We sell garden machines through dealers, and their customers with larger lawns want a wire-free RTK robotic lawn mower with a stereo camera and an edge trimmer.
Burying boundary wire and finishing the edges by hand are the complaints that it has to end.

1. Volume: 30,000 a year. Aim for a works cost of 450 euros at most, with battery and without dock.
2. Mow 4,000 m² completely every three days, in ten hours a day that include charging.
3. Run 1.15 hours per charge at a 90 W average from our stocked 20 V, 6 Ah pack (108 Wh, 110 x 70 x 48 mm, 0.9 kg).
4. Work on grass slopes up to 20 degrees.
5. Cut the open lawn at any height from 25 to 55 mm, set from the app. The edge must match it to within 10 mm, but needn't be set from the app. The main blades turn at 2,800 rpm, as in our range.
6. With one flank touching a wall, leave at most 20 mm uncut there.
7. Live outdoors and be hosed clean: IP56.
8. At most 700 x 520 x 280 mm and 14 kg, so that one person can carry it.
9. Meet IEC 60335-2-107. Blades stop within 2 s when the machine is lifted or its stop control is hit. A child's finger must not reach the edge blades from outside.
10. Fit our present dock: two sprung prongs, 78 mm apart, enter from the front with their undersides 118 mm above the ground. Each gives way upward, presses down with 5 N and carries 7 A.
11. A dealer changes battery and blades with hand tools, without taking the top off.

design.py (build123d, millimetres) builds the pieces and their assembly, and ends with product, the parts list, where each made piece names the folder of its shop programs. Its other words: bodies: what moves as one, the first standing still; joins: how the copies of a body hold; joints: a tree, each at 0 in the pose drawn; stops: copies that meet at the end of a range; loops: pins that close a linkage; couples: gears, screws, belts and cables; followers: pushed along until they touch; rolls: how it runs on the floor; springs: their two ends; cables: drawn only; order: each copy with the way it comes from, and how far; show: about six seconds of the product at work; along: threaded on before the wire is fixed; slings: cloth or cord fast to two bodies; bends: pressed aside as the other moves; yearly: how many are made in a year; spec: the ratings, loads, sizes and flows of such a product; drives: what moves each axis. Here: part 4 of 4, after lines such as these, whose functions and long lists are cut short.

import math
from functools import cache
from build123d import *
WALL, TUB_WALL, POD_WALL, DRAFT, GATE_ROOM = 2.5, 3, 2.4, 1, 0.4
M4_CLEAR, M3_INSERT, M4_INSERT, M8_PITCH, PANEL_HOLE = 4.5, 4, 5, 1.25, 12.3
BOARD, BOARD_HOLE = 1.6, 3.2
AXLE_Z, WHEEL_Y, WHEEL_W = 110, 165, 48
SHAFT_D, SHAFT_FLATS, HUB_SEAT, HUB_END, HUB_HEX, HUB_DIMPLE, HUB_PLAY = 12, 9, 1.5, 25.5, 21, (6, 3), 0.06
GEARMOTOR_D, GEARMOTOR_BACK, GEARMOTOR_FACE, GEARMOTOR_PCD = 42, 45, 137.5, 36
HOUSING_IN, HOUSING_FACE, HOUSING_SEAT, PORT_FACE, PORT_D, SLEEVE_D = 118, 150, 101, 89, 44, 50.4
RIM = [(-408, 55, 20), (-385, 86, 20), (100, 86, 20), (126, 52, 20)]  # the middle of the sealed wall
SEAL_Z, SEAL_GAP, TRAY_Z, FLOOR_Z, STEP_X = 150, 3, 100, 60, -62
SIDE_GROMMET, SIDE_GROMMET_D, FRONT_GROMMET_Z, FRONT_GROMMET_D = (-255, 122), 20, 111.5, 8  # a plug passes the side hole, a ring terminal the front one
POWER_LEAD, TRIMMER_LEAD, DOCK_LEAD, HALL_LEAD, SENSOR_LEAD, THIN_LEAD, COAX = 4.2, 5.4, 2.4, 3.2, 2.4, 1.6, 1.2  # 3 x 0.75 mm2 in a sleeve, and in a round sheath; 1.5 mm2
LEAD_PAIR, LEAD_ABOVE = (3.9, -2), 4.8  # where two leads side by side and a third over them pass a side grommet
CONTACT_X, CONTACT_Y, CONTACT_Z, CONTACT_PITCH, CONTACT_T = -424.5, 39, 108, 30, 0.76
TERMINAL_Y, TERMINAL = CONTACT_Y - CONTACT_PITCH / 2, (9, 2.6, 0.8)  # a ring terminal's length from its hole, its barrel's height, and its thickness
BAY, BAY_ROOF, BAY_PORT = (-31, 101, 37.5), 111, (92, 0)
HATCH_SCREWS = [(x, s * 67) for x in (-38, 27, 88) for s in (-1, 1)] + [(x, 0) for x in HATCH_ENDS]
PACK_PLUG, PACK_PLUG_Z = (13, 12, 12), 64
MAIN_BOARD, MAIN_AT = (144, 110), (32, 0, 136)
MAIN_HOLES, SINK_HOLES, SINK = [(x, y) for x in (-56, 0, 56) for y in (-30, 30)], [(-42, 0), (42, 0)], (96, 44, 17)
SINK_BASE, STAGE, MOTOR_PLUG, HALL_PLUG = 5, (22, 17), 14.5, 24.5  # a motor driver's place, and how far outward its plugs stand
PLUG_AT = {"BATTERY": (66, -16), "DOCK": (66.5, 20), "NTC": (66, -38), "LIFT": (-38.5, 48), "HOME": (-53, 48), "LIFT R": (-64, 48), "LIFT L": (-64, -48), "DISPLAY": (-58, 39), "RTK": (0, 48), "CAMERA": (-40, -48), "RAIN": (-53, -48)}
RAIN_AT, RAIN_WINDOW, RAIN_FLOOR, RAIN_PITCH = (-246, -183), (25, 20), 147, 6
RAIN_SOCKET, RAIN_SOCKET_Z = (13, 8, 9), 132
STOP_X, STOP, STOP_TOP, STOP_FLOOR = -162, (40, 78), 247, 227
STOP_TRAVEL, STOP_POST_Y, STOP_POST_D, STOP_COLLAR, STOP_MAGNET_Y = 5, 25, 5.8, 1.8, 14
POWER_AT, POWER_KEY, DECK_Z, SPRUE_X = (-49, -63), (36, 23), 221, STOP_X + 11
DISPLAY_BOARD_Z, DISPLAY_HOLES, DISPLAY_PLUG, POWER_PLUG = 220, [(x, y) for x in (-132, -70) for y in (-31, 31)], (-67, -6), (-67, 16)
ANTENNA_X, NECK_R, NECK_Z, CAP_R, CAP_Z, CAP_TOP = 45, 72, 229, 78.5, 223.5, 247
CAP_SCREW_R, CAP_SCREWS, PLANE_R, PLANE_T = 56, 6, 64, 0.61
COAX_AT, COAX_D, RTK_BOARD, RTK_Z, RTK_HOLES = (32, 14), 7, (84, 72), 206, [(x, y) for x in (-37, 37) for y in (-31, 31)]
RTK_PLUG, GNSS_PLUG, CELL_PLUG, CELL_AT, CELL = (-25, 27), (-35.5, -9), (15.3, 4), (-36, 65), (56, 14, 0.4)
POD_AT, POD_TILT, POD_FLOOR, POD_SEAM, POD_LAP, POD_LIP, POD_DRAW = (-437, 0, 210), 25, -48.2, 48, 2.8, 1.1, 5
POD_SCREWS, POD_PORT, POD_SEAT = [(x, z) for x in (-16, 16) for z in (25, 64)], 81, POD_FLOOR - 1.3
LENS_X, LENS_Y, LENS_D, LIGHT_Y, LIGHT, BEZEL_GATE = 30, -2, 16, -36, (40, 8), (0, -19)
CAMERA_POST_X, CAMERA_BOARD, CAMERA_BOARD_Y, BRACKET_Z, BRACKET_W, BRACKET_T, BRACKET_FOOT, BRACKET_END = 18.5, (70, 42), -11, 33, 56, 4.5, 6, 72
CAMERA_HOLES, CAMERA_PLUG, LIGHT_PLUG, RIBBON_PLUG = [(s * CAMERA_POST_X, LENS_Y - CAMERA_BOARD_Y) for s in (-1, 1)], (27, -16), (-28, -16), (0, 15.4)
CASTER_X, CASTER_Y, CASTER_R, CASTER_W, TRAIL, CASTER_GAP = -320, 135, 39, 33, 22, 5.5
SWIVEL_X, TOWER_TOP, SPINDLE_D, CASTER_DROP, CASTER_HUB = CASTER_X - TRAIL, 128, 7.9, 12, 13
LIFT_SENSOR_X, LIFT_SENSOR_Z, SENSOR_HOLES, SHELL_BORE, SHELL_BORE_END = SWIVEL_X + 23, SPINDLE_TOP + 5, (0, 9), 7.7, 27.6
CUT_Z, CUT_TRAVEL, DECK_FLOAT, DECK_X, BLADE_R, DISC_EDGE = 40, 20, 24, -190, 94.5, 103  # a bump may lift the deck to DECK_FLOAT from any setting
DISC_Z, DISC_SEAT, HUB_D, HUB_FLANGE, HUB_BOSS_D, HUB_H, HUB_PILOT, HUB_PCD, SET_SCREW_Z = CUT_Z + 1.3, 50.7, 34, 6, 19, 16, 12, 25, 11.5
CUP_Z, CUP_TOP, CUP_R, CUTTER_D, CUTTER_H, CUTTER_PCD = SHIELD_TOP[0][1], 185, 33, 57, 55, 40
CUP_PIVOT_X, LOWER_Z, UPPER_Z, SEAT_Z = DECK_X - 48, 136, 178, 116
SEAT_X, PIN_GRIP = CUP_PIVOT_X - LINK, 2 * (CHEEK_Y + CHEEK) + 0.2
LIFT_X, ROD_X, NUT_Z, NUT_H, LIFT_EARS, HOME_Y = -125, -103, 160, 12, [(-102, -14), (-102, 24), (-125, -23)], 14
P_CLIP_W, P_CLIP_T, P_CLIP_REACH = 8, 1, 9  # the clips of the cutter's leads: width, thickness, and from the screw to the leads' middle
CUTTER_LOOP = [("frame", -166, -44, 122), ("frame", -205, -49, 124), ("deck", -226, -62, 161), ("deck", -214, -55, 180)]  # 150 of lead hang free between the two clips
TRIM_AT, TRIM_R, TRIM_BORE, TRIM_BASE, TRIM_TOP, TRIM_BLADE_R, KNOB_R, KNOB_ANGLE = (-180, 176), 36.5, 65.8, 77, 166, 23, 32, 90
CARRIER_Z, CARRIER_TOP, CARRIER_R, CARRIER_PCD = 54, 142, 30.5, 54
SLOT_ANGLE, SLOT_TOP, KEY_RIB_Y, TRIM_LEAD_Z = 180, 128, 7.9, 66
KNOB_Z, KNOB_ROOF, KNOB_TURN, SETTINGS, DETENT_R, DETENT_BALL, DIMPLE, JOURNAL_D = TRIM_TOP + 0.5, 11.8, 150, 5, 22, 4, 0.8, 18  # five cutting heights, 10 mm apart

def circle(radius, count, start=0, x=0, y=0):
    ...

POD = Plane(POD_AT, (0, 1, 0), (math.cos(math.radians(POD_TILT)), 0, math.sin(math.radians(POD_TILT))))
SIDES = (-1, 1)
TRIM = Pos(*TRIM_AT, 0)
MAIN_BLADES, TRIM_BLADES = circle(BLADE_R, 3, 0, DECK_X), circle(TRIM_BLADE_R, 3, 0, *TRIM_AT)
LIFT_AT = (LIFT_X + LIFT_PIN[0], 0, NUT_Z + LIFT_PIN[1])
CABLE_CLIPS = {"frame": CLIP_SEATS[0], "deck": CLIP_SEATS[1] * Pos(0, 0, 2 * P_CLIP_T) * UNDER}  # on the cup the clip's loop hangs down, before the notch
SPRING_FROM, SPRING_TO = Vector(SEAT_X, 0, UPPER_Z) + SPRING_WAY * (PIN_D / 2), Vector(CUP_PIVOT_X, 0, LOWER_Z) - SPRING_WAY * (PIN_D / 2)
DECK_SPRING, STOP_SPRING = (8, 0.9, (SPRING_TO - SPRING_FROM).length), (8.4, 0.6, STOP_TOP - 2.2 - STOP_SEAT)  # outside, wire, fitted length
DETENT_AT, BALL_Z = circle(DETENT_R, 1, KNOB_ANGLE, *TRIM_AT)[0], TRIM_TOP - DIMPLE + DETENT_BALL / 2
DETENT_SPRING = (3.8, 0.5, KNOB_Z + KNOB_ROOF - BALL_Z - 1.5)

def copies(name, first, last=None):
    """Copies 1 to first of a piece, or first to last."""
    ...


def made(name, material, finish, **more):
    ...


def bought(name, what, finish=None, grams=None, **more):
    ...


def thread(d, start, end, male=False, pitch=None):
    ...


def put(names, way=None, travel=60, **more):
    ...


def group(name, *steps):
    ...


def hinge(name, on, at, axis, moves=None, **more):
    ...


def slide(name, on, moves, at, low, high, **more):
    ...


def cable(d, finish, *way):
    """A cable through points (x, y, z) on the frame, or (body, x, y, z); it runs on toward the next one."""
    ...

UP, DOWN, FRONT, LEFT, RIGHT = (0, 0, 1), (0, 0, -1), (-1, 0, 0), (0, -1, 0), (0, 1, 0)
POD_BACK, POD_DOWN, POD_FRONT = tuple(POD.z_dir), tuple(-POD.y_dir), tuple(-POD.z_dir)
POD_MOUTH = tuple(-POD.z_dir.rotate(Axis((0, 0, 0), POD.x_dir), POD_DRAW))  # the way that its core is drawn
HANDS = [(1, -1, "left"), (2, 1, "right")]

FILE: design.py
BLACK, RED, WHITE, DARK = "#2c2c2e plastic", "#d0202c plastic", "#f2f2f0 plastic", "#1b1b1c plastic"
WHEEL_UNIT = "brushless planetary gear motor 42 mm, 18 V 45 W, 80:1, with Hall encoder"
CUTTER_UNIT, TRIMMER_UNIT = "sealed brushless motor 57 mm, 18 V 80 W, 2800 rpm, with Hall encoder", "sealed flat brushless motor 45 mm, 18 V 50 W, 5200 rpm, with Hall encoder"
LIFT_UNIT = "worm gear motor 18 V 5 W, 190 rpm, with encoder, suppression and M8 lead screw"
LOCKED = ", thread lock"  # what turns, or shakes with a motor, has a patch of it

pieces = {
    **made("Chassis tub", "PP-GF30", BLACK), **made("Upper cover", "ASA", "#3a3a3d plastic"), **made("Perimeter seal", "silicone", "white rubber"), **made("Hood", "ASA", WHITE),
    **made("Skirt", "ASA", RED), **made("Side guard", "ASA", RED), **made("Left fender", "PP", BLACK), **made("Right fender", "PP", BLACK),
    **made("Charging contact", "brass C260", "nickel"), **made("Battery strap", "stainless steel 304", "stainless steel"), **made("Battery cover", "PP-GF30", BLACK),
    **made("Battery gasket", "foam", "black foam"), **made("Pod gasket", "foam", "black foam"),  # closed-cell EPDM sponge
    **made("Main board", "FR4", "green plastic"), **made("Display board", "FR4", "green plastic"), **made("Positioning board", "FR4", "green plastic"), **made("Camera board", "FR4", "green plastic"),
    **made("Heat sink", "aluminium 6063-T6", "aluminium", threads=[thread(3, (x, y, 0), (x, y, -5)) for x, y in SINK_HOLES]),
    **made("Left drive housing", "PP-GF30", BLACK), **made("Right drive housing", "PP-GF30", BLACK), **made("Wheel hub", "aluminium 6061-T6", "aluminium"), **made("Wheel centre", "PP-GF30", BLACK), **made("Tread", "TPE", RED), **made("Hub cap", "rubber EPDM", "#2c2c2e rubber"),
    **made("Caster fork", "PA6-GF30", BLACK), **made("Caster axle", "stainless steel 304", "stainless steel"), **made("Caster shell", "PP", BLACK),
    **made("Caster spindle", "stainless steel 430", "stainless steel"),  # magnetic, so it holds its magnet while the glue sets
    **made("Support seat", "PA6-GF30", BLACK), **made("Deck link", "PA6-GF30", "grey plastic"), **made("Link pin", "stainless steel 304", "stainless steel"), **made("Deck spring", "stainless steel 304", "stainless steel"),
    **made("Motor cup", "PA6-GF30", BLACK), **made("Bellows", "rubber EPDM", "black rubber"), **made("Bellows ring", "stainless steel 304", "stainless steel"), **made("Deck shield", "PP-GF30", BLACK),
    **made("Disc hub", "aluminium 6061-T6", "aluminium"), **made("Cutting disc", "PA6-GF30", BLACK), **made("Blade", "stainless steel 420", "stainless steel"),
    **made("Lift nut", "acetal (POM)", "white plastic", threads=[thread(8, (0, 0, 0), (0, 0, NUT_H))]), **made("Trimmer housing", "ASA", BLACK), **made("Trimmer knob", "ASA", BLACK), **made("Trimmer cam", "acetal (POM)", "white plastic"),
    **made("Detent spring", "stainless steel 304", "stainless steel"), **made("Trimmer carrier", "PA6-GF30", BLACK), **made("Trimmer guard", "PA6-GF30", BLACK), **made("Trimmer disc", "PA6-GF30", BLACK),
    **made("Stop button", "ASA", RED), **made("Stop spring", "stainless steel 304", "stainless steel"), **made("Control panel", "PC", "#101216 plastic"), **made("Key pad", "silicone", "#202226 rubber"), **made("Power key", "TPU", "black rubber"),
    **made("Antenna cap", "ASA", WHITE), **made("Ground plane", "galvanised steel DX51D", "zinc steel"),
    **made("Camera trim", "ASA", BLACK), **made("Camera housing", "ASA", BLACK), **made("Camera bezel", "ASA", DARK), **made("Cooling bracket", "aluminium 6063-T6", "aluminium"),
    **{f"{use} screw": {"bought": "TAPPING 4.8x16", "finish": "stainless steel"} for use in ("Cover", "Hood", "Guard", "Fender", "Housing", "Seat", "Trimmer", "Cam")},
    **{f"{use} screw": {"bought": "TAPPING 2.9x9.5", "finish": "stainless steel"} for use in ("Brush", "Strap", "Main board", "Sensor", "Ring", "Lift motor", "Trimmer motor", "Stop", "Display board", "Cap", "Positioning board", "Cable clip")},
    **{f"{use} screw": {"bought": "ISO7045 M4x12", "finish": "stainless steel"} for use in ("Hatch", "Pod")},
    **{f"{use} screw{LOCKED}": {"bought": size, "finish": "stainless steel"} for use, size in (
        ("Cutter motor", "ISO7045 M4x12"), ("Shield", "ISO7045 M4x12"), ("Trimmer disc", "ISO7045 M4x12"), ("Disc", "ISO7045 M4x10"), ("Basket", "ISO7045 M4x10"), ("Gearmotor", "ISO7045 M3x20"), ("Hub set", "ISO4026 M4x6"))},
    **bought("Contact screw", "ISO7045 M3x6", "stainless steel"), **bought("Sink screw", "ISO7045 M3x8"), **bought("Camera screw", "ISO7045 M3x25"), **bought("Pod washer", "ISO7089 M4", "stainless steel"), **bought("Spring seat washer", "ISO7089 M6", "stainless steel"),
    **bought("Hatch insert", "INSERT M4x6"), **bought("Blade insert", "INSERT M4x6"), **bought("Basket insert", "INSERT M4x6"), **bought("Contact insert", "INSERT M3x5"), **bought("Wheel washer", "ISO7089 M8", "stainless steel"), **bought("Wheel nut", "ISO7040 M8", "stainless steel"),
    **bought("Detent ball", "BALL 4", "stainless steel", material="stainless steel 420"), **bought("Ring terminal", "crimp ring terminal M3 for 1.5 mm2, tinned", "nickel", 0.6, material="copper"),
    **bought("Rain socket", "two-way push-on socket for 2.5 mm pins, moulded on its lead", DARK, 1.5, material="PA6"),
    **bought("Spindle clip", "DIN6799 7", "stainless steel"), **bought("Lift stop clip", "DIN6799 6"), **bought("Pin clip", "DIN6799 5"),
    # the crests beside these pins' grooves stand 0.2 over the size and aren't drawn
    **bought("Guide rod", "grooved pin 5 x 90, grooved 18 long at one end", "steel", 13.8, material="free-cutting steel 11SMnPb30"),
    **bought("Rain sensor pin", "grooved pin ISO 8742 2.5 x 24", "stainless steel", 0.9, material="stainless steel 304"),
    **{f"{use} magnet": {"bought": "MAGNET 6x3"} for use in ("Home", "Stop", "Spindle")}, **bought("Port O-ring", "ORING 45x2.5"), **bought("Lens sealing ring", "ORING 12x2"),
    **{f"{use} O-ring": {"bought": f"ORING {size}", "material": "silicone"} for use, size in (("Antenna", "132x2"), ("Cutter", "49x1.5"), ("Stop", "5.5x1.5"), ("Vent", "13x1.5"))},  # soft, 50 Shore A; the stop button's two run in PTFE grease, and drag 4 N against its springs' 10.5 to 13.5 N
    **{f"{use} bearing {ring} ring": {"bought": f"BEARING {size}"} for use, size in (("Wheel", 6001), ("Swivel 2RS", 608), ("Caster 2RS", 608)) for ring in ("inner", "outer")},
    **bought("Bearing spacer", "spacer sleeve 12 x 8.2 x 14", "stainless steel", 6.5, material="stainless steel 304"),
    **bought("Shaft seal", "rotary shaft seal 12 x 22 x 5", "black rubber", 4, material="rubber NBR"), **bought("Stop washer", "washer ISO 7093 9 x 3.2 x 0.8", "stainless steel", 0.4, material="stainless steel 304"),
    **bought("Sealing washer", "bonded sealing washer M3, 7 x 1, with NBR lip", "stainless steel", 0.2, material="stainless steel 304"),
    **bought("Bellows clamp", "low-profile boot clamp 70 mm, band 7 x 0.6", "stainless steel", 7.5, material="stainless steel 304"),
    **bought("Blade screw", "shoulder screw M4 x 6 for blades, thread lock", "stainless steel", 2.5, material="stainless steel 304", threads=[thread(4, (0, 0, DISC_Z), (0, 0, DISC_Z + 5.7), True)]),
    **bought("Wheel gearmotor", WHEEL_UNIT, "zinc steel", 720, threads=[thread(3, (x, y, GEARMOTOR_FACE), (x, y, GEARMOTOR_FACE - 10)) for x, y in circle(GEARMOTOR_PCD / 2, 4, 45)]),
    **bought("Wheel shaft", WHEEL_UNIT, "steel", 80, threads=[thread(8, (0, 0, WHEEL_Y + HUB_END), (0, 0, WHEEL_Y + HUB_END + 13.5), True)]),
    **bought("Cutter motor", CUTTER_UNIT, "aluminium", 700, threads=[thread(4, (x, y, CUP_Z + TUB_WALL), (x, y, CUP_Z + TUB_WALL + 11)) for x, y in circle(CUTTER_PCD / 2, 6)]), **bought("Cutter shaft", CUTTER_UNIT, "steel", 20),
    **bought("Trimmer motor", TRIMMER_UNIT, "aluminium", 160), **bought("Trimmer shaft", TRIMMER_UNIT, "steel", 8, threads=[thread(4, (0, 0, DISC_Z + 5), (0, 0, DISC_Z + 18))]),
    **bought("Lift gearmotor", LIFT_UNIT, "zinc steel", 165), **bought("Lift lead screw", LIFT_UNIT, "steel", 28, threads=[thread(8, (0, 0, NUT_Z - CUT_TRAVEL), (0, 0, NUT_Z + NUT_H + CUT_TRAVEL), True)]),
    **bought("Battery", "lithium-ion battery 20 V 6 Ah 108 Wh with protection board and thermistor", "dark grey plastic", 900),
    **bought("Battery plug", "keyed battery plug 30 A with a thermistor contact", DARK, 3, material="PA6"), **bought("Battery pad", "foam pad 90 x 56 x 4", "grey foam", 2, material="foam"),
    **bought("Main thermal pad", "thermal pad 96 x 44 x 1", "grey rubber", 11, material="silicone"), **bought("Camera thermal pad", "thermal pad 52 x 38 x 1", "grey rubber", 5, material="silicone"),
    **bought("Wheel brush", "wheel brush with nylon bristles 0.25", DARK, 6, material="PA6", flexible=True),
    **{f"{where} grommet": {"bought": f"split cable grommet {hole} mm, for {leads}", "finish": "black rubber", "grams": grams, "material": "rubber EPDM"}
       for where, hole, leads, grams in (("Left", SIDE_GROMMET_D, "two leads of 2.4", 3), ("Right", SIDE_GROMMET_D, "leads of 2.4, 3.2 and 5.4", 3), ("Front", FRONT_GROMMET_D, "a lead of 2.4", 0.6))},
    **bought("Cable clip", "nylon P-clip for cables, 6 mm, 8 wide, for M3", "white plastic", 0.4, material="PA6"),
    **bought("Vent", "membrane vent M12 x 1.5", DARK, 2, material="PA6", threads=[thread(12, (0, 0, 0), (0, 0, 10), True, 1.5)]),
    **bought("Vent nut", "lock nut M12 x 1.5 for glands", "nickel", 2, material="brass C360", threads=[thread(12, (0, 0, 0), (0, 0, 2.8), pitch=1.5)]),
    **bought("Lift sensor", "sealed Hall switch 3.3 V, on at 10 mT and off at 7 mT", DARK, 4), **bought("Home sensor", "Hall home switch 3.3 V", DARK, 1),
    **bought("Power switch", "sealed key switch 12 mm, 24 V 50 mA", DARK, 3, threads=[thread(12, (0, 0, 0), (0, 0, -8), True, 0.75)]), **bought("Display window", "cover glass 54 x 30 x 1.1", "clear", 4.4, material="glass"),
    **bought("Switch nut", "panel nut M12 x 0.75", "nickel", 1, material="brass C360", threads=[thread(12, (0, 0, 0), (0, 0, 2), pitch=0.75)]),
    **bought("Display", "LED display module 50 x 26, 3.3 V 0.2 W", "#2a6ca8 plastic", 14), **bought("Patch antenna", "active dual-band GNSS patch antenna 50 x 50", "beige plastic", 70),
    **bought("Cellular antenna", "self-adhesive flexible 4G antenna 56 x 14", DARK, 2),
    **bought("Stereo camera", "binocular camera module, two OV2640, 60 mm baseline, 24-way DVP lead, 2.8 V 0.3 W", DARK, 32), **bought("Fill light", "LED fill light module with lens, 5 V 1 W", "white plastic", 5), **bought("Lens window", "glass window 16 x 1", "clear", 0.5, material="glass"),
}

bodies = {
    "frame": ["Chassis tub-1"],
    "lower link": ["Deck link-1"], "upper link": ["Deck link-2"], "lift screw": ["Lift lead screw-1", "Lift stop clip-1"], "lift nut": ["Lift nut-1", "Home magnet-1"], "lift pin": ["Link pin-5", "Pin clip-5"],
    "deck": ["Motor cup-1", "Cutter motor-1", "Cutter O-ring-1", "Bellows-1", "Bellows clamp-1", "Deck shield-1", "Cable clip-2", "Cable clip screw-2", *copies(f"Cutter motor screw{LOCKED}", 3), *copies(f"Shield screw{LOCKED}", 3), *copies("Link pin", 3, 4), *copies("Pin clip", 3, 4)],
    "cutting disc": ["Cutter shaft-1", "Disc hub-1", f"Hub set screw{LOCKED}-1", "Cutting disc-1", *copies(f"Disc screw{LOCKED}", 3), *copies("Blade insert", 3), *copies("Blade screw", 3)],
    "trimmer knob": ["Trimmer knob-1", "Trimmer cam-1", "Cam screw-1", "Detent spring-1"], "detent ball": ["Detent ball-1"],
    "trimmer carrier": ["Trimmer carrier-1", "Trimmer motor-1", "Trimmer guard-1", *[name for kind in ("Trimmer motor screw", "Basket insert", f"Basket screw{LOCKED}") for name in copies(kind, 3)]],
    "trimmer disc": ["Trimmer shaft-1", "Trimmer disc-1", f"Trimmer disc screw{LOCKED}-1", *copies("Blade insert", 4, 6), *copies("Blade screw", 4, 6)],
    "stop button": ["Stop button-1", *copies("Stop magnet", 2), *copies("Stop washer", 2), *copies("Stop screw", 2)], **{f"blade {k}": [f"Blade-{k}"] for k in range(1, 7)},
}
HANGING = {"deck float.slide": 0}  # the deck hangs on the lift's pin
joints = [
    slide("deck lift", "frame", "lift nut", (LIFT_X, 0, NUT_Z + NUT_H / 2), -CUT_TRAVEL, CUT_TRAVEL, after=HANGING), hinge("lift screw", "frame", (LIFT_X, 0, NUT_Z - 28), UP),
    hinge("lower link", "frame", (SEAT_X, 0, LOWER_Z), RIGHT), hinge("upper link", "frame", (SEAT_X, 0, UPPER_Z), RIGHT), hinge("deck", "lower link", (CUP_PIVOT_X, 0, LOWER_Z), RIGHT),
    # The lift sets only the lowest height: a bump lifts the deck off the pin, and its weight brings it back
    {"name": "deck float", "type": "turn-slide", "on": "deck", "moves": "lift pin", "at": list(LIFT_AT), "axis": list(UP), "about": list(RIGHT), "range": {"slide": [-DECK_FLOAT, 0]}, "after": {"deck lift": 0}, "holds_by": "load"},
    hinge("cutting disc", "deck", (DECK_X, 0, CUP_Z + 15), UP), hinge("trimmer knob", "frame", (*TRIM_AT, TRIM_TOP), UP, range=[-KNOB_TURN, KNOB_TURN], holds_by=["Detent ball-1", "Trimmer housing-1"]),
    slide("detent ball", "trimmer knob", "detent ball", (*DETENT_AT, BALL_Z), 0, DIMPLE),
    slide("trimmer height", "frame", "trimmer carrier", (*TRIM_AT, TRAY_Z), -CUT_TRAVEL, CUT_TRAVEL), hinge("trimmer disc", "trimmer carrier", (*TRIM_AT, CARRIER_Z + 5), UP),
    slide("stop button", "frame", "stop button", (STOP_X, 0, STOP_FLOOR), -STOP_TRAVEL, 0),
    *[hinge(f"blade {k + 1}", "cutting disc" if k < 3 else "trimmer disc", (x, y, CUT_Z + 0.4), UP, holds_by="load") for k, (x, y) in enumerate(MAIN_BLADES + TRIM_BLADES)],  # the spin holds them out
]
stops = [
    {"joint": "deck lift", "at": -CUT_TRAVEL, "between": ["Lift nut-1", "Lift gearmotor-1"]}, {"joint": "deck lift", "at": CUT_TRAVEL, "between": ["Lift nut-1", "Lift stop clip-1"]},
    {"joint": "deck float.slide", "at": 0, "between": ["Link pin-5", "Motor cup-1"]}, {"joint": "deck float.slide", "at": -DECK_FLOAT, "between": ["Deck shield-1", "Chassis tub-1"]},
    *[{"joint": "trimmer knob", "at": end, "between": ["Trimmer cam-1", "Trimmer carrier-1"]} for end in (-KNOB_TURN, KNOB_TURN)],
    {"joint": "stop button", "at": -STOP_TRAVEL, "between": ["Stop button-1", "Upper cover-1"]}, {"joint": "stop button", "at": 0, "between": ["Stop washer-1", "Upper cover-1"]},
]
joins = [
    *[[name, "Chassis tub-1", "press"] for name in ["Guide rod-1", "Left grommet-1", "Right grommet-1", *copies("Front grommet", 2), *copies("Swivel 2RS bearing outer ring", 4)]],
    *[[name, "Upper cover-1", "press"] for name in copies("Rain sensor pin", 2)], *[[f"Link pin-{k}", "Support seat-1" if k < 3 else "Motor cup-1", "press"] for k in range(1, 5)],
    ["Bellows clamp-1", "Bellows-1", "clamp"], ["Bellows-1", "Motor cup-1", "clamp"],
    ["Battery plug-1", "Battery-1", "press"], *[["Rain socket-1", name, "press"] for name in copies("Rain sensor pin", 2)],  # they are held by their contacts and pulled by hand
    # the knurled inserts are melted in
    *[[name, "Chassis tub-1", "press"] for name in copies("Hatch insert", len(HATCH_SCREWS)) + copies("Contact insert", 4)], *[[name, "Trimmer carrier-1", "press"] for name in copies("Basket insert", 3)],
    *[[f"Blade insert-{k}", "Cutting disc-1" if k < 4 else "Trimmer disc-1", "press"] for k in range(1, 7)],
    ["Home magnet-1", "Lift nut-1", "press"], *[[name, "Stop button-1", "glue"] for name in copies("Stop magnet", 2)], ["Home sensor-1", "Lift gearmotor-1", "glue"], ["Battery pad-1", "Battery-1", "glue"],
    ["Control panel-1", "Upper cover-1", "glue"], ["Display window-1", "Upper cover-1", "glue"], ["Power key-1", "Upper cover-1", "glue"], ["Display-1", "Display board-1", "solder"], ["Patch antenna-1", "Ground plane-1", "glue"], ["Cellular antenna-1", "Upper cover-1", "glue"],
    ["Camera housing-1", "Camera trim-1", "glue"], ["Camera bezel-1", "Camera trim-1", "glue"], *[[name, "Camera bezel-1", "glue"] for name in ["Fill light-1", *copies("Lens window", 2)]],
]
drive_steps, caster_steps, wheel_steps = [], [], []
for k, s, hand in HANDS:
    out, inward, pair, housing = (0, s, 0), (0, -s, 0), lambda name: copies(name, 2 * k - 1, 2 * k), f"{hand.title()} drive housing-1"
    four = lambda name: copies(name, 4 * k - 3, 4 * k)
    rings = lambda use, n: [f"{use} bearing inner ring-{n}", f"{use} bearing outer ring-{n}"]
    bodies[f"{hand} wheel"] = [f"{name}-{k}" for name in ("Wheel shaft", "Wheel bearing inner ring", "Wheel hub", "Wheel centre", "Tread", "Wheel washer", "Wheel nut", "Hub cap")]
    bodies[f"{hand} caster swivel"] = [*pair("Swivel 2RS bearing inner ring"), f"Bearing spacer-{k}"]
    bodies[f"{hand} caster fork"] = [f"Caster fork-{k}", f"Caster spindle-{k}", f"Spindle clip-{k}", f"Spindle magnet-{k}", *pair("Caster 2RS bearing outer ring")]
    bodies[f"{hand} caster wheel"] = [f"Caster axle-{k}", *pair("Caster shell"), *pair("Caster 2RS bearing inner ring")]
    joints += [hinge(f"{hand} wheel", "frame", (0, s * HOUSING_FACE, AXLE_Z), LEFT), hinge(f"{hand} caster swivel", "frame", (SWIVEL_X, s * CASTER_Y, TRAY_Z + 14), UP),
               slide(f"{hand} caster drop", f"{hand} caster swivel", f"{hand} caster fork", (SWIVEL_X, s * CASTER_Y, TRAY_Z + 14), -CASTER_DROP, 0, holds_by="load", lifted=True),
               hinge(f"{hand} caster wheel", f"{hand} caster fork", (CASTER_X, s * CASTER_Y, CASTER_R), LEFT)]
    stops += [{"joint": f"{hand} caster drop", "at": 0, "between": [f"Caster spindle-{k}", f"Swivel 2RS bearing inner ring-{2 * k - 1}"]},
              {"joint": f"{hand} caster drop", "at": -CASTER_DROP, "between": [f"Spindle clip-{k}", f"Swivel 2RS bearing inner ring-{2 * k}"]}]
    joins += [[f"Wheel centre-{k}", f"Wheel hub-{k}", "overmould"], [f"Spindle magnet-{k}", f"Caster spindle-{k}", "glue"],
              [f"Tread-{k}", f"Wheel centre-{k}", "overmould"], [f"Hub cap-{k}", f"Wheel centre-{k}", "press"], [f"Wheel bearing inner ring-{k}", f"Wheel shaft-{k}", "press"], [f"Wheel bearing outer ring-{k}", housing, "press"], [f"Shaft seal-{k}", housing, "press"],
              [f"Caster fork-{k}", f"Caster spindle-{k}", "overmould"], *[[name, f"Caster fork-{k}", "press"] for name in pair("Caster 2RS bearing outer ring")], *[[name, f"Caster axle-{k}", "press"] for name in pair("Caster shell")]]
    drive_steps += [group(f"{hand} drive", put(housing), put(rings("Wheel", k), inward, 80), put([f"Wheel gearmotor-{k}", f"Wheel shaft-{k}"], inward, 130), put(four("Sealing washer"), out), put(four(f"Gearmotor screw{LOCKED}"), out), put(f"Shaft seal-{k}", out, 70)),
                    put(f"Port O-ring-{k}", out), put(f"@{hand} drive", out, 140), put(four("Housing screw"), out, 80), put(rings("Swivel 2RS", 2 * k - 1), DOWN), put(f"Bearing spacer-{k}", UP), put(rings("Swivel 2RS", 2 * k), UP)]
    caster_steps += [group(f"{hand} caster", put(f"Caster fork-{k}"), put(f"Caster spindle-{k}", UP), put(rings("Caster 2RS", 2 * k - 1), RIGHT), put(rings("Caster 2RS", 2 * k), LEFT), put(f"Caster axle-{k}", LEFT), put(f"Caster shell-{2 * k - 1}", RIGHT), put(f"Caster shell-{2 * k}", LEFT)),
                     put(f"@{hand} caster", DOWN, 100), put(f"Spindle clip-{k}", FRONT, 30), put(f"Spindle magnet-{k}", UP), put(f"Lift sensor-{k}", UP), put(pair("Sensor screw"), UP)]
    wheel_steps += [group(f"{hand} wheel", put(f"Wheel hub-{k}"), put(f"Wheel centre-{k}", out), put(f"Tread-{k}", out)), put(f"@{hand} wheel", out, 80), put(f"Wheel washer-{k}", out), put(f"Wheel nut-{k}", out), put(f"Hub cap-{k}", out)]

order = [
    put("Chassis tub-1"), put([*copies("Hatch insert", len(HATCH_SCREWS)), "Vent O-ring-1"], DOWN), put("Vent-1", DOWN), put(["Guide rod-1", "Vent nut-1", *copies("Contact insert", 4)], UP, 100),
    group("lift", put(["Lift gearmotor-1", "Lift lead screw-1"]), put("Home sensor-1", UP)), put("@lift", UP, 100), put(copies("Lift motor screw", 3), UP, 100),
    group("nut", put("Lift nut-1"), put("Home magnet-1", DOWN)), put("@nut", UP), put("Lift stop clip-1", FRONT, 20),
    group("deck", put("Motor cup-1"), put("Cutter O-ring-1", UP, 140), put(["Cutter motor-1", "Cutter shaft-1"], UP, 150), put(copies(f"Cutter motor screw{LOCKED}", 3), DOWN),
          put("Deck link-1", FRONT), put("Support seat-1", FRONT), put(["Link pin-1", "Link pin-3"], LEFT, 70),
          put("Deck spring-1", UP), put("Deck link-2", UP), put(["Link pin-2", "Link pin-4"], LEFT, 70), put(copies("Pin clip", 4), UP, 12)),
    put("@deck", UP, 160), put(copies("Seat screw", 4), UP, 100), put("Link pin-5", path=[[0, -59, 0], [0, 0, 70]]), put("Pin clip-5", UP, 12), put("Bellows-1", DOWN), put(["Bellows clamp-1", "Bellows ring-1"], DOWN), put(copies("Ring screw", 6), DOWN),
    *drive_steps, *caster_steps,
    put(copies("Charging contact", 2), UP), put(copies("Ring terminal", 2), UP), put(copies("Contact screw", 4), UP),
    group("main board", put("Heat sink-1"), put("Main thermal pad-1", UP), put("Main board-1", UP), put(copies("Sink screw", 2), UP)), put("@main board", UP, 80), put(copies("Main board screw", 6), UP),
    put(copies("Cable clip", 2), UP, 100), put(copies("Cable clip screw", 2), UP, 100),  # the clips are sprung over the cutter's leads, at two marks on them
    group("carrier", put("Trimmer carrier-1"), put(copies("Basket insert", 3), DOWN)), group("knob", put("Trimmer knob-1"), put("Detent spring-1", DOWN), put("Detent ball-1", DOWN)),
    put("Trimmer housing-1", UP, 140), put(copies("Trimmer screw", 3), UP, 100), put("@carrier", DOWN, 100), put("Trimmer cam-1", DOWN, 130), put("@knob", UP), put("Cam screw-1", DOWN, 130),
    put(["Trimmer motor-1", "Trimmer shaft-1"], DOWN), put(copies("Trimmer motor screw", 3), DOWN),
    group("top", put("Upper cover-1"), put(["Key pad-1", "Display window-1", "Power switch-1", *copies("Rain sensor pin", 2), *copies("Stop O-ring", 2)], UP), put(copies("Spring seat washer", 2), UP), put(copies("Stop spring", 2), UP),
          put(["Switch nut-1", "Rain socket-1"], DOWN, 120), put(["Control panel-1", "Power key-1"], UP),
          group("button", put("Stop button-1"), put(copies("Stop magnet", 2), DOWN)), put("@button", UP), put(copies("Stop washer", 2), DOWN, 120), put(copies("Stop screw", 2), DOWN, 120),
          group("display", put("Display board-1"), put("Display-1", UP)), put("@display", DOWN, 130), put(copies("Display board screw", 4), DOWN, 120),
          put("Ground plane-1", UP), put(["Patch antenna-1", "Antenna O-ring-1"], UP), put("Antenna cap-1", UP), put(copies("Cap screw", CAP_SCREWS), DOWN, 120), put(["Positioning board-1", "Cellular antenna-1"], DOWN, 120), put(copies("Positioning board screw", 4), DOWN, 120), put("Hood-1", UP, 100),
          group("camera", put("Cooling bracket-1"), put("Camera thermal pad-1", POD_FRONT), put("Camera board-1", POD_FRONT), put("Stereo camera-1", POD_FRONT), put(copies("Camera screw", 2), POD_FRONT)),
          group("bezel", put("Camera bezel-1"), put([*copies("Lens window", 2), "Fill light-1"], POD_BACK), put(copies("Lens sealing ring", 2), POD_BACK)),
          group("pod", put("Camera trim-1"), put("@bezel", POD_MOUTH), put("@camera", POD_BACK, 80), put("Camera housing-1", POD_BACK)),
          put("Pod gasket-1", UP), put("@pod", UP, 90), put(copies("Pod washer", 4), POD_DOWN, 30), put(copies("Pod screw", 4), POD_DOWN, 30), put("Skirt-1", DOWN, 100), put(copies("Hood screw", 5), DOWN, 100)),
    # the split grommets go round the leads once these lie in their holes
    put("Left grommet-1", RIGHT, 15), put("Right grommet-1", LEFT, 15), put(copies("Front grommet", 2), (1, 0, 0), 15),
    put("Perimeter seal-1", UP), put("@top", UP, 160), put(copies("Cover screw", 13), DOWN, 130),
    put("Side guard-1", RIGHT, 120), put(["Hood screw-6", *copies("Guard screw", 2)], DOWN, 130), *wheel_steps,
    *[step for k, s, hand in HANDS for step in (group(f"{hand} fender", put(f"{hand.title()} fender-1"), put(f"Wheel brush-{k}", DOWN), put(copies("Brush screw", 2 * k - 1, 2 * k), DOWN)), put(f"@{hand} fender", UP, 90))], put(copies("Fender screw", 6), UP, 90),
    put("Deck shield-1", DOWN, 80), put(copies(f"Shield screw{LOCKED}", 3), DOWN, 80), put("Disc hub-1", DOWN), put(f"Hub set screw{LOCKED}-1", FRONT, 30),
    group("disc", put("Cutting disc-1"), put(copies("Blade insert", 3), DOWN)), put("@disc", DOWN), put(copies(f"Disc screw{LOCKED}", 3), DOWN),
    group("small disc", put("Trimmer disc-1"), put(copies("Blade insert", 4, 6), DOWN)), put("@small disc", DOWN), put(f"Trimmer disc screw{LOCKED}-1", DOWN), put(copies("Blade", 6), DOWN), put(copies("Blade screw", 6), DOWN),
    put("Trimmer guard-1", DOWN), put(copies(f"Basket screw{LOCKED}", 3), DOWN),
    group("battery", put("Battery-1"), put("Battery pad-1", UP)), put("@battery", DOWN, 120), put(["Battery plug-1", "Battery strap-1"], DOWN), put(copies("Strap screw", 2), DOWN), put("Battery gasket-1", DOWN), put("Battery cover-1", DOWN), put(copies("Hatch screw", len(HATCH_SCREWS)), DOWN),
]

def socket(name, shift=0):
    x, y = PLUG_AT[name] if isinstance(name, str) else name
    return MAIN_AT[0] + x, y + shift, MAIN_AT[2] + BOARD


def rising(at, height=12):
    return [at, (at[0], at[1], at[2] + height)]


def motor_socket(sx, sy, reach):
    return rising(socket((sx * STAGE[0], sy * (STAGE[1] + reach))))


def through_side(s, hole):
    """A lead's way out through a side grommet, by its front (-1), upper (0) or rear (1) hole."""
    (x, z), (u, v) = SIDE_GROMMET, LEAD_PAIR
    return [(x + hole * u, s * (RIM[1][1] + out), z + (v if hole else LEAD_ABOVE)) for out in (-7, -3.5, 3.5, 7)]


def in_clip(body, aside):
    """A cutter lead's way through the clip on the frame or on the deck."""
    return [(body, *(CABLE_CLIPS[body] * Pos(s * P_CLIP_W / 2, P_CLIP_REACH + aside, P_CLIP_T + POWER_LEAD / 2)).position) for s in SIDES]


def on_trimmer(r, z, aside, *body):
    return (*body, *(TRIM * Rot(0, 0, SLOT_ANGLE) * Pos(r, aside, z)).position)


def in_pod(*points):
    return [tuple(POD.from_local_coords(p)) for p in points]


def under_rtk(at, depth=0):
    return ANTENNA_X + at[0], -at[1], RTK_Z - depth


def on_camera_board(at, height=0):
    return -at[0], CAMERA_BOARD_Y + at[1], BRACKET_Z - 1 - BOARD - height


# Rails: VM, 20 V and 12 A at most, from the battery through a 15 A fuse and the main switch, a transistor that the power key closes and the controller holds.
#        The dock charges the battery at 7 A through a 10 A fuse, a switch and a shunt; the controller opens that switch by the pack's thermistor and the current.
#        +5V, 2 A, from VM or the dock by the main board's step-down stage: Hall encoders, positioning board and camera board, which make their own 3.3 V.
#        +3V3, 0.6 A, from +5V: controller, inertial sensor, display board, lift and home sensors.
# Left wheel, right wheel, cutter and trimmer: one DRV8316T each (8 A peak) on the main board, by a lead of 3 x 0.75 mm2 and a five-core Hall lead.
# Lift motor and its encoder: the DRV8871 (1 A) and a counter input, by one five-core lead. Home switch, two lift sensors, rain pins, thermistor: one input and one lead each.
# Stop button: each of its magnets (south pole down) gives 10 mT at rest and 44 mT pressed to a 17.5 mT Hall switch on the display board; the display lead brings both to the main board.
#        Either one, or both lift sensors together, clears a latch there, and the motors' controllers brake, the disc in 0.6 s. After 1.1 s the latch, without software, shorts all five motors.
#        The button springs back; the latch stays open until the start key is pressed.
# Power switch and keys: the display board. Stereo camera and fill light: the camera board. GNSS and 4G antennas: the positioning board, by coaxial leads.
# There is no brake but the drivers' short circuit of the windings, and no fan.
cables = [
    *[cable(d, finish, *rising(end), (105, end[1], 159), (115, end[1] * 0.9, 158), (120.6, end[1] * 0.7, 146), (115, end[1] * 0.45, 132 - u), (101 + u, -4, 127 - u),
            *[(BAY_PORT[0] + u, y, z) for y, z in ((0, BAY_ROOF + 2), (6, 99), (16, 82), (14, 72), (PACK_PLUG[1] / 2, PACK_PLUG_Z + 4))])
      for d, finish, end, u in ((2.8, "red rubber", socket("BATTERY", 2.5), 3), (2.8, "black rubber", socket("BATTERY", -2.5), -0.4), (THIN_LEAD, "white rubber", socket("NTC"), -3.2))],
    *[cable(DOCK_LEAD, finish, *rising(socket("DOCK", 2 * s)), (97, 32 + 2 * s, 163), (84, 58 + 2 * s, 158), (50, 77 + 1.3 * s, 140), (-30, 77 + 1.3 * s, 138), (-75, 76 + 1.3 * s, 114), (-110, 75.5 + 1.3 * s, 108), (-280, 74 + 1.3 * s, 108), (-350, 70 + 1.3 * s, 110),
            *ahead, *[(RIM[0][0] + out, s * TERMINAL_Y, FRONT_GROMMET_Z) for out in (8, 3.5, -3.3)], (CONTACT_X + TERMINAL[0] - 2, s * TERMINAL_Y, CONTACT_Z + CONTACT_T + TERMINAL[1]))
      for s, finish, ahead in ((1, "red rubber", [(-374, 50, 112), (-388, 30, 113)]), (-1, "black rubber", [(-371, 49, 112), (-378, 0, 113), (-390, -19, 113)]))],  # crimped in the ring terminals
    # a wheel motor's leads leave its back, so that they follow it through the port
    *[cable(d, finish, *motor_socket(-1, s, reach), *[(x - v, s * (y - v / 2), z) for x, y, z in ((16, 44 + v, 168 - 2 * v), (27, 61, 161 - v), (33, 63, 136))], (30 - v, s * (46 + v), 123 + v), (11, s * (29 + v), 123 + v),
            (v - 4, s * (33 + v), 123 + v), (v - 10, s * GEARMOTOR_BACK, 123 + v))
      for s in SIDES for d, finish, reach, v in ((POWER_LEAD, "black rubber", MOTOR_PLUG, 0), (HALL_LEAD, "grey rubber", HALL_PLUG, 4))],
    # the cutter's leads are clamped on the tub and on the cup; the loop between the two clips pays for the deck's lift and float
    *[cable(d, finish, *motor_socket(1, -1, reach), (51, -51 - v, 166 - 2 * v), (30, -69 - v, 152), (-30, -69 - v, 143), (-75, -68 - v, 122), (-110, -68 - v, 116), (-126, -64 - v, 120),
            *in_clip("frame", aside), *[(body, x + v / 3, y - v, z) for body, x, y, z in CUTTER_LOOP], *in_clip("deck", aside),
            ("deck", DECK_X + v + 1, -29 - v / 3, 180), ("deck", DECK_X + v + 2, -18, 161), ("deck", DECK_X + v - 2, -14, CUP_Z + TUB_WALL + CUTTER_H))
      for d, finish, reach, v, aside in ((POWER_LEAD, "black rubber", MOTOR_PLUG, 0, -HALL_LEAD / 2), (HALL_LEAD, "grey rubber", HALL_PLUG, 4, POWER_LEAD / 2))],
    *[cable(d, finish, *motor_socket(1, 1, reach), (51, 51 + v, 166 - 2 * v), (30, 69 + v, 153), (-30, 68 + v, 144), (-75, 68 + v, 122), (-110, 68 + v, 113), (-150, 68 + v, 113), (-226, 60 - v, 117), (-246 - 1.5 * v, 64 - v, 119), *through_side(1, hole),
            (-252 - 1.5 * v, 125, 118), (-259 - v, 156 + v, 112), (-267 - v, 173 + v, 90), (-252 - v, 175 + v, 69), *[on_trimmer(r, TRIM_LEAD_Z, 2 - v, "trimmer carrier") for r in (48, 34, 22.5)])
      for d, finish, reach, v, hole in ((TRIMMER_LEAD, "black rubber", MOTOR_PLUG, 0, 1), (HALL_LEAD, "grey rubber", HALL_PLUG, 4.6, -1))],  # the loop outside pays for the height setting
    *[cable(SENSOR_LEAD, "black rubber", *rising(socket(name), 9), (-44, s * 56, 153), (-75, s * 74, 130), (-110, s * 75, 123), (-236, s * 68, 126), (-252, s * 69, 125), *through_side(s, hole), (-266, s * 114, 129), (-286, s * 132, 144), (LIFT_SENSOR_X + SENSOR_HOLES[1] + 5, s * CASTER_Y, LIFT_SENSOR_Z + 1.5))
      for s, name, hole in ((-1, "LIFT L", -1), (1, "LIFT R", 0))],
    cable(3, "black rubber", *rising(socket("LIFT"), 14), (-26, 55, 168), (-80, 56, 164), (-116, 54, 157), (LIFT_X, 54, SEAT_Z + 24)),
    cable(THIN_LEAD, "grey rubber", *rising(socket("HOME"), 12), (-36, 46, 162), (-80, 44, 152), (-115, 40, 146), (LIFT_X, 29, 141.5), (LIFT_X, HOME_Y + 7, NUT_Z - CUT_TRAVEL - 1)),
    # the loops in the next three leads let the cover be lifted 120 and unplugged
    cable(SENSOR_LEAD, "white rubber", *rising(socket("RAIN"), 12), (-36, -58, 160), (-75, -77, 134), (-110, -77, 119), (-234, -73, 120), (-247, -73, 120), *through_side(-1, 1), (-246, -106, 118), (-228, -116, 111), (-188, -117, 106),
          (-174, -130, 106), (-190, -143, 107), (-232, -145, 118), (RAIN_AT[0], -160, 134), (RAIN_AT[0], RAIN_AT[1] + RAIN_SOCKET[1] / 2, RAIN_SOCKET_Z + 3)),
    cable(3.6, "grey rubber", *rising(socket("DISPLAY"), 16), (-14, 26, 176), (16, 12, 182), (30, -12, 180), (8, -46, 190), (-34, -38, 188), (-60, -16, 192), (*DISPLAY_PLUG, DISPLAY_BOARD_Z - 14), (*DISPLAY_PLUG, DISPLAY_BOARD_Z)),
    cable(3.6, "grey rubber", *rising(socket("RTK"), 14), (44, 44, 175), (78, 32, 180), (92, 0, 180), (76, -30, 178), (42, -36, 176), under_rtk(RTK_PLUG, 16), under_rtk(RTK_PLUG)),
    *[cable(1.8, finish, *rising(socket("CAMERA", s), 14), (-28, -56 + s, 172), (-90, -72 + s, 190), (-200, -77 + s, 200), (-295, -66 + s, 190), (-336 + s, -42, 180), (-342 + s, -12, 182),
            *in_pod((0, POD_FLOOR - 4, POD_PORT + s), (s - 1, -42, POD_PORT - 2 + s), (s - 4, -36, 72), (-15, -34, 61 + s), (-31.5 - s, -39, 52), (-33 - s, -43, 27), (-31 - s, -37, 15), on_camera_board((CAMERA_PLUG[0] + s, CAMERA_PLUG[1]), 9),
                    on_camera_board((CAMERA_PLUG[0] + s, CAMERA_PLUG[1])))) for s, finish in ((-1, "blue rubber"), (1, "red rubber"))],  # two twisted pairs: data and 5 V
    cable(THIN_LEAD, "black rubber", (*POWER_PLUG, DISPLAY_BOARD_Z), (*POWER_PLUG, DISPLAY_BOARD_Z - 12), (-76, 0, 196), (-66, -45, 191), (*POWER_AT, DECK_Z - 21), (*POWER_AT, DECK_Z - 12)),
    cable(THIN_LEAD, "red rubber", *in_pod(on_camera_board(LIGHT_PLUG), on_camera_board(LIGHT_PLUG, 7), (20, LIGHT_Y + 2, 14), (19, LIGHT_Y, 7.6))),
    cable(0.3, "white plastic", *in_pod((0, RIBBON_PLUG[1] + CAMERA_BOARD_Y + 3, BRACKET_Z - 3.5), (0, 12.5, 27), (0, 13, 21), (0, LENS_Y + 11, 17))),
    cable(COAX, "black rubber", under_rtk(GNSS_PLUG, 1.5), under_rtk((-44, GNSS_PLUG[1]), 3.5), under_rtk((-50, GNSS_PLUG[1]), -3), (4, 9, 215.5), (64, 13, 215), (ANTENNA_X + COAX_AT[0], COAX_AT[1], NECK_Z - 3), (ANTENNA_X + 25, COAX_AT[1], NECK_Z + 6)),
    cable(COAX, "black rubber", under_rtk(CELL_PLUG, 1.5), (58, 8, 199), (40, 44, 200), (5, 62, 209), (CELL_AT[0] + 20, CELL_AT[1], DECK_Z - WALL - 1)),
]

product = {
    "name": "RTK robotic lawn mower",
    "yearly": 30000,
    "pieces": pieces, "bodies": bodies, "joins": joins, "joints": joints, "stops": stops, "order": order, "cables": cables,
    "loops": [{"between": ["upper link", "deck"], "at": [CUP_PIVOT_X, 0, UPPER_Z], "axis": [0, 1, 0]},
              {"between": ["lift nut", "lift pin"], "type": "slot", "at": list(LIFT_AT), "axis": [0, 1, 0], "along": [1, 0, 0]}],
    "couples": [{"follows": "lift screw", "drive": "deck lift", "ratio": -360 / M8_PITCH, "between": ["Lift lead screw-1", "Lift nut-1"]}],
    # The cam sets only the lowest height: the trimmer rests on it by its weight, and rides up over bumps
    "followers": [{"joint": "trimmer height", "between": ["Trimmer carrier-1", "Trimmer cam-1"], "toward": -1}, {"joint": "detent ball", "between": ["Detent ball-1", "Trimmer housing-1"], "toward": -1}],
    "springs": [{"copy": "Deck spring-1", "from": ["frame", list(SPRING_FROM)], "to": ["deck", list(SPRING_TO)]},
                {"copy": "Detent spring-1", "from": ["detent ball", [*DETENT_AT, KNOB_Z + KNOB_ROOF - DETENT_SPRING[2]]], "to": ["trimmer knob", [*DETENT_AT, KNOB_Z + KNOB_ROOF]]},
                *[{"copy": f"Stop spring-{k}", "from": ["frame", [STOP_X, s * STOP_POST_Y, STOP_FLOOR]], "to": ["stop button", [STOP_X, s * STOP_POST_Y, STOP_FLOOR + STOP_SPRING[2]]]} for k, s, _ in HANDS]],
    "bends": [[f"Wheel brush-{k}", f"Tread-{k}"] for k, *_ in HANDS],
    "slings": [["Bellows-1", "frame", "deck"]],
    "drives": [*[{"joint": f"{hand} wheel", "by": [f"Wheel gearmotor-{k}", f"Wheel shaft-{k}"], "rated": 4.5, "peak": 9, "speed": 276} for k, _, hand in HANDS],
               {"joint": "cutting disc", "by": ["Cutter motor-1", "Cutter shaft-1"], "rated": 0.27, "peak": 0.48, "speed": 16800},
               {"joint": "trimmer disc", "by": ["Trimmer motor-1", "Trimmer shaft-1"], "rated": 0.09, "peak": 0.18, "speed": 31200},
               {"joint": "deck lift", "by": ["Lift gearmotor-1", "Lift lead screw-1"], "rated": 80, "peak": 150, "speed": 4}],
    "rolls": {"along": [-1, 0, 0], "wheels": [*[[f"{hand} wheel", f"Tread-{k}"] for k, _, hand in HANDS], *[[f"{hand} caster wheel", *copies("Caster shell", 2 * k - 1, 2 * k)] for k, _, hand in HANDS]]},
    "show": [{"move": {"deck lift": CUT_TRAVEL, **HANGING, "trimmer knob": -KNOB_TURN}, "seconds": 1}, {"move": {"deck lift": -10, **HANGING, "trimmer knob": KNOB_TURN / 2, "cutting disc": 720, "trimmer disc": -1080}, "seconds": 1.5},
             {"move": {"roll": 600, "cutting disc": 3600, "trimmer disc": -5400}, "seconds": 3, "steady": True}, {"move": {"stop button": -STOP_TRAVEL}, "seconds": 0.3}, {"move": {"stop button": 0}, "seconds": 0.3}],
    "spec": {"grams": 12100, "size": [620, 460, 250], "volts": 20, "watts": 90, "run_hours": 1.15, "ip": 56, "use": "outdoor", "rpm": 2800},
}
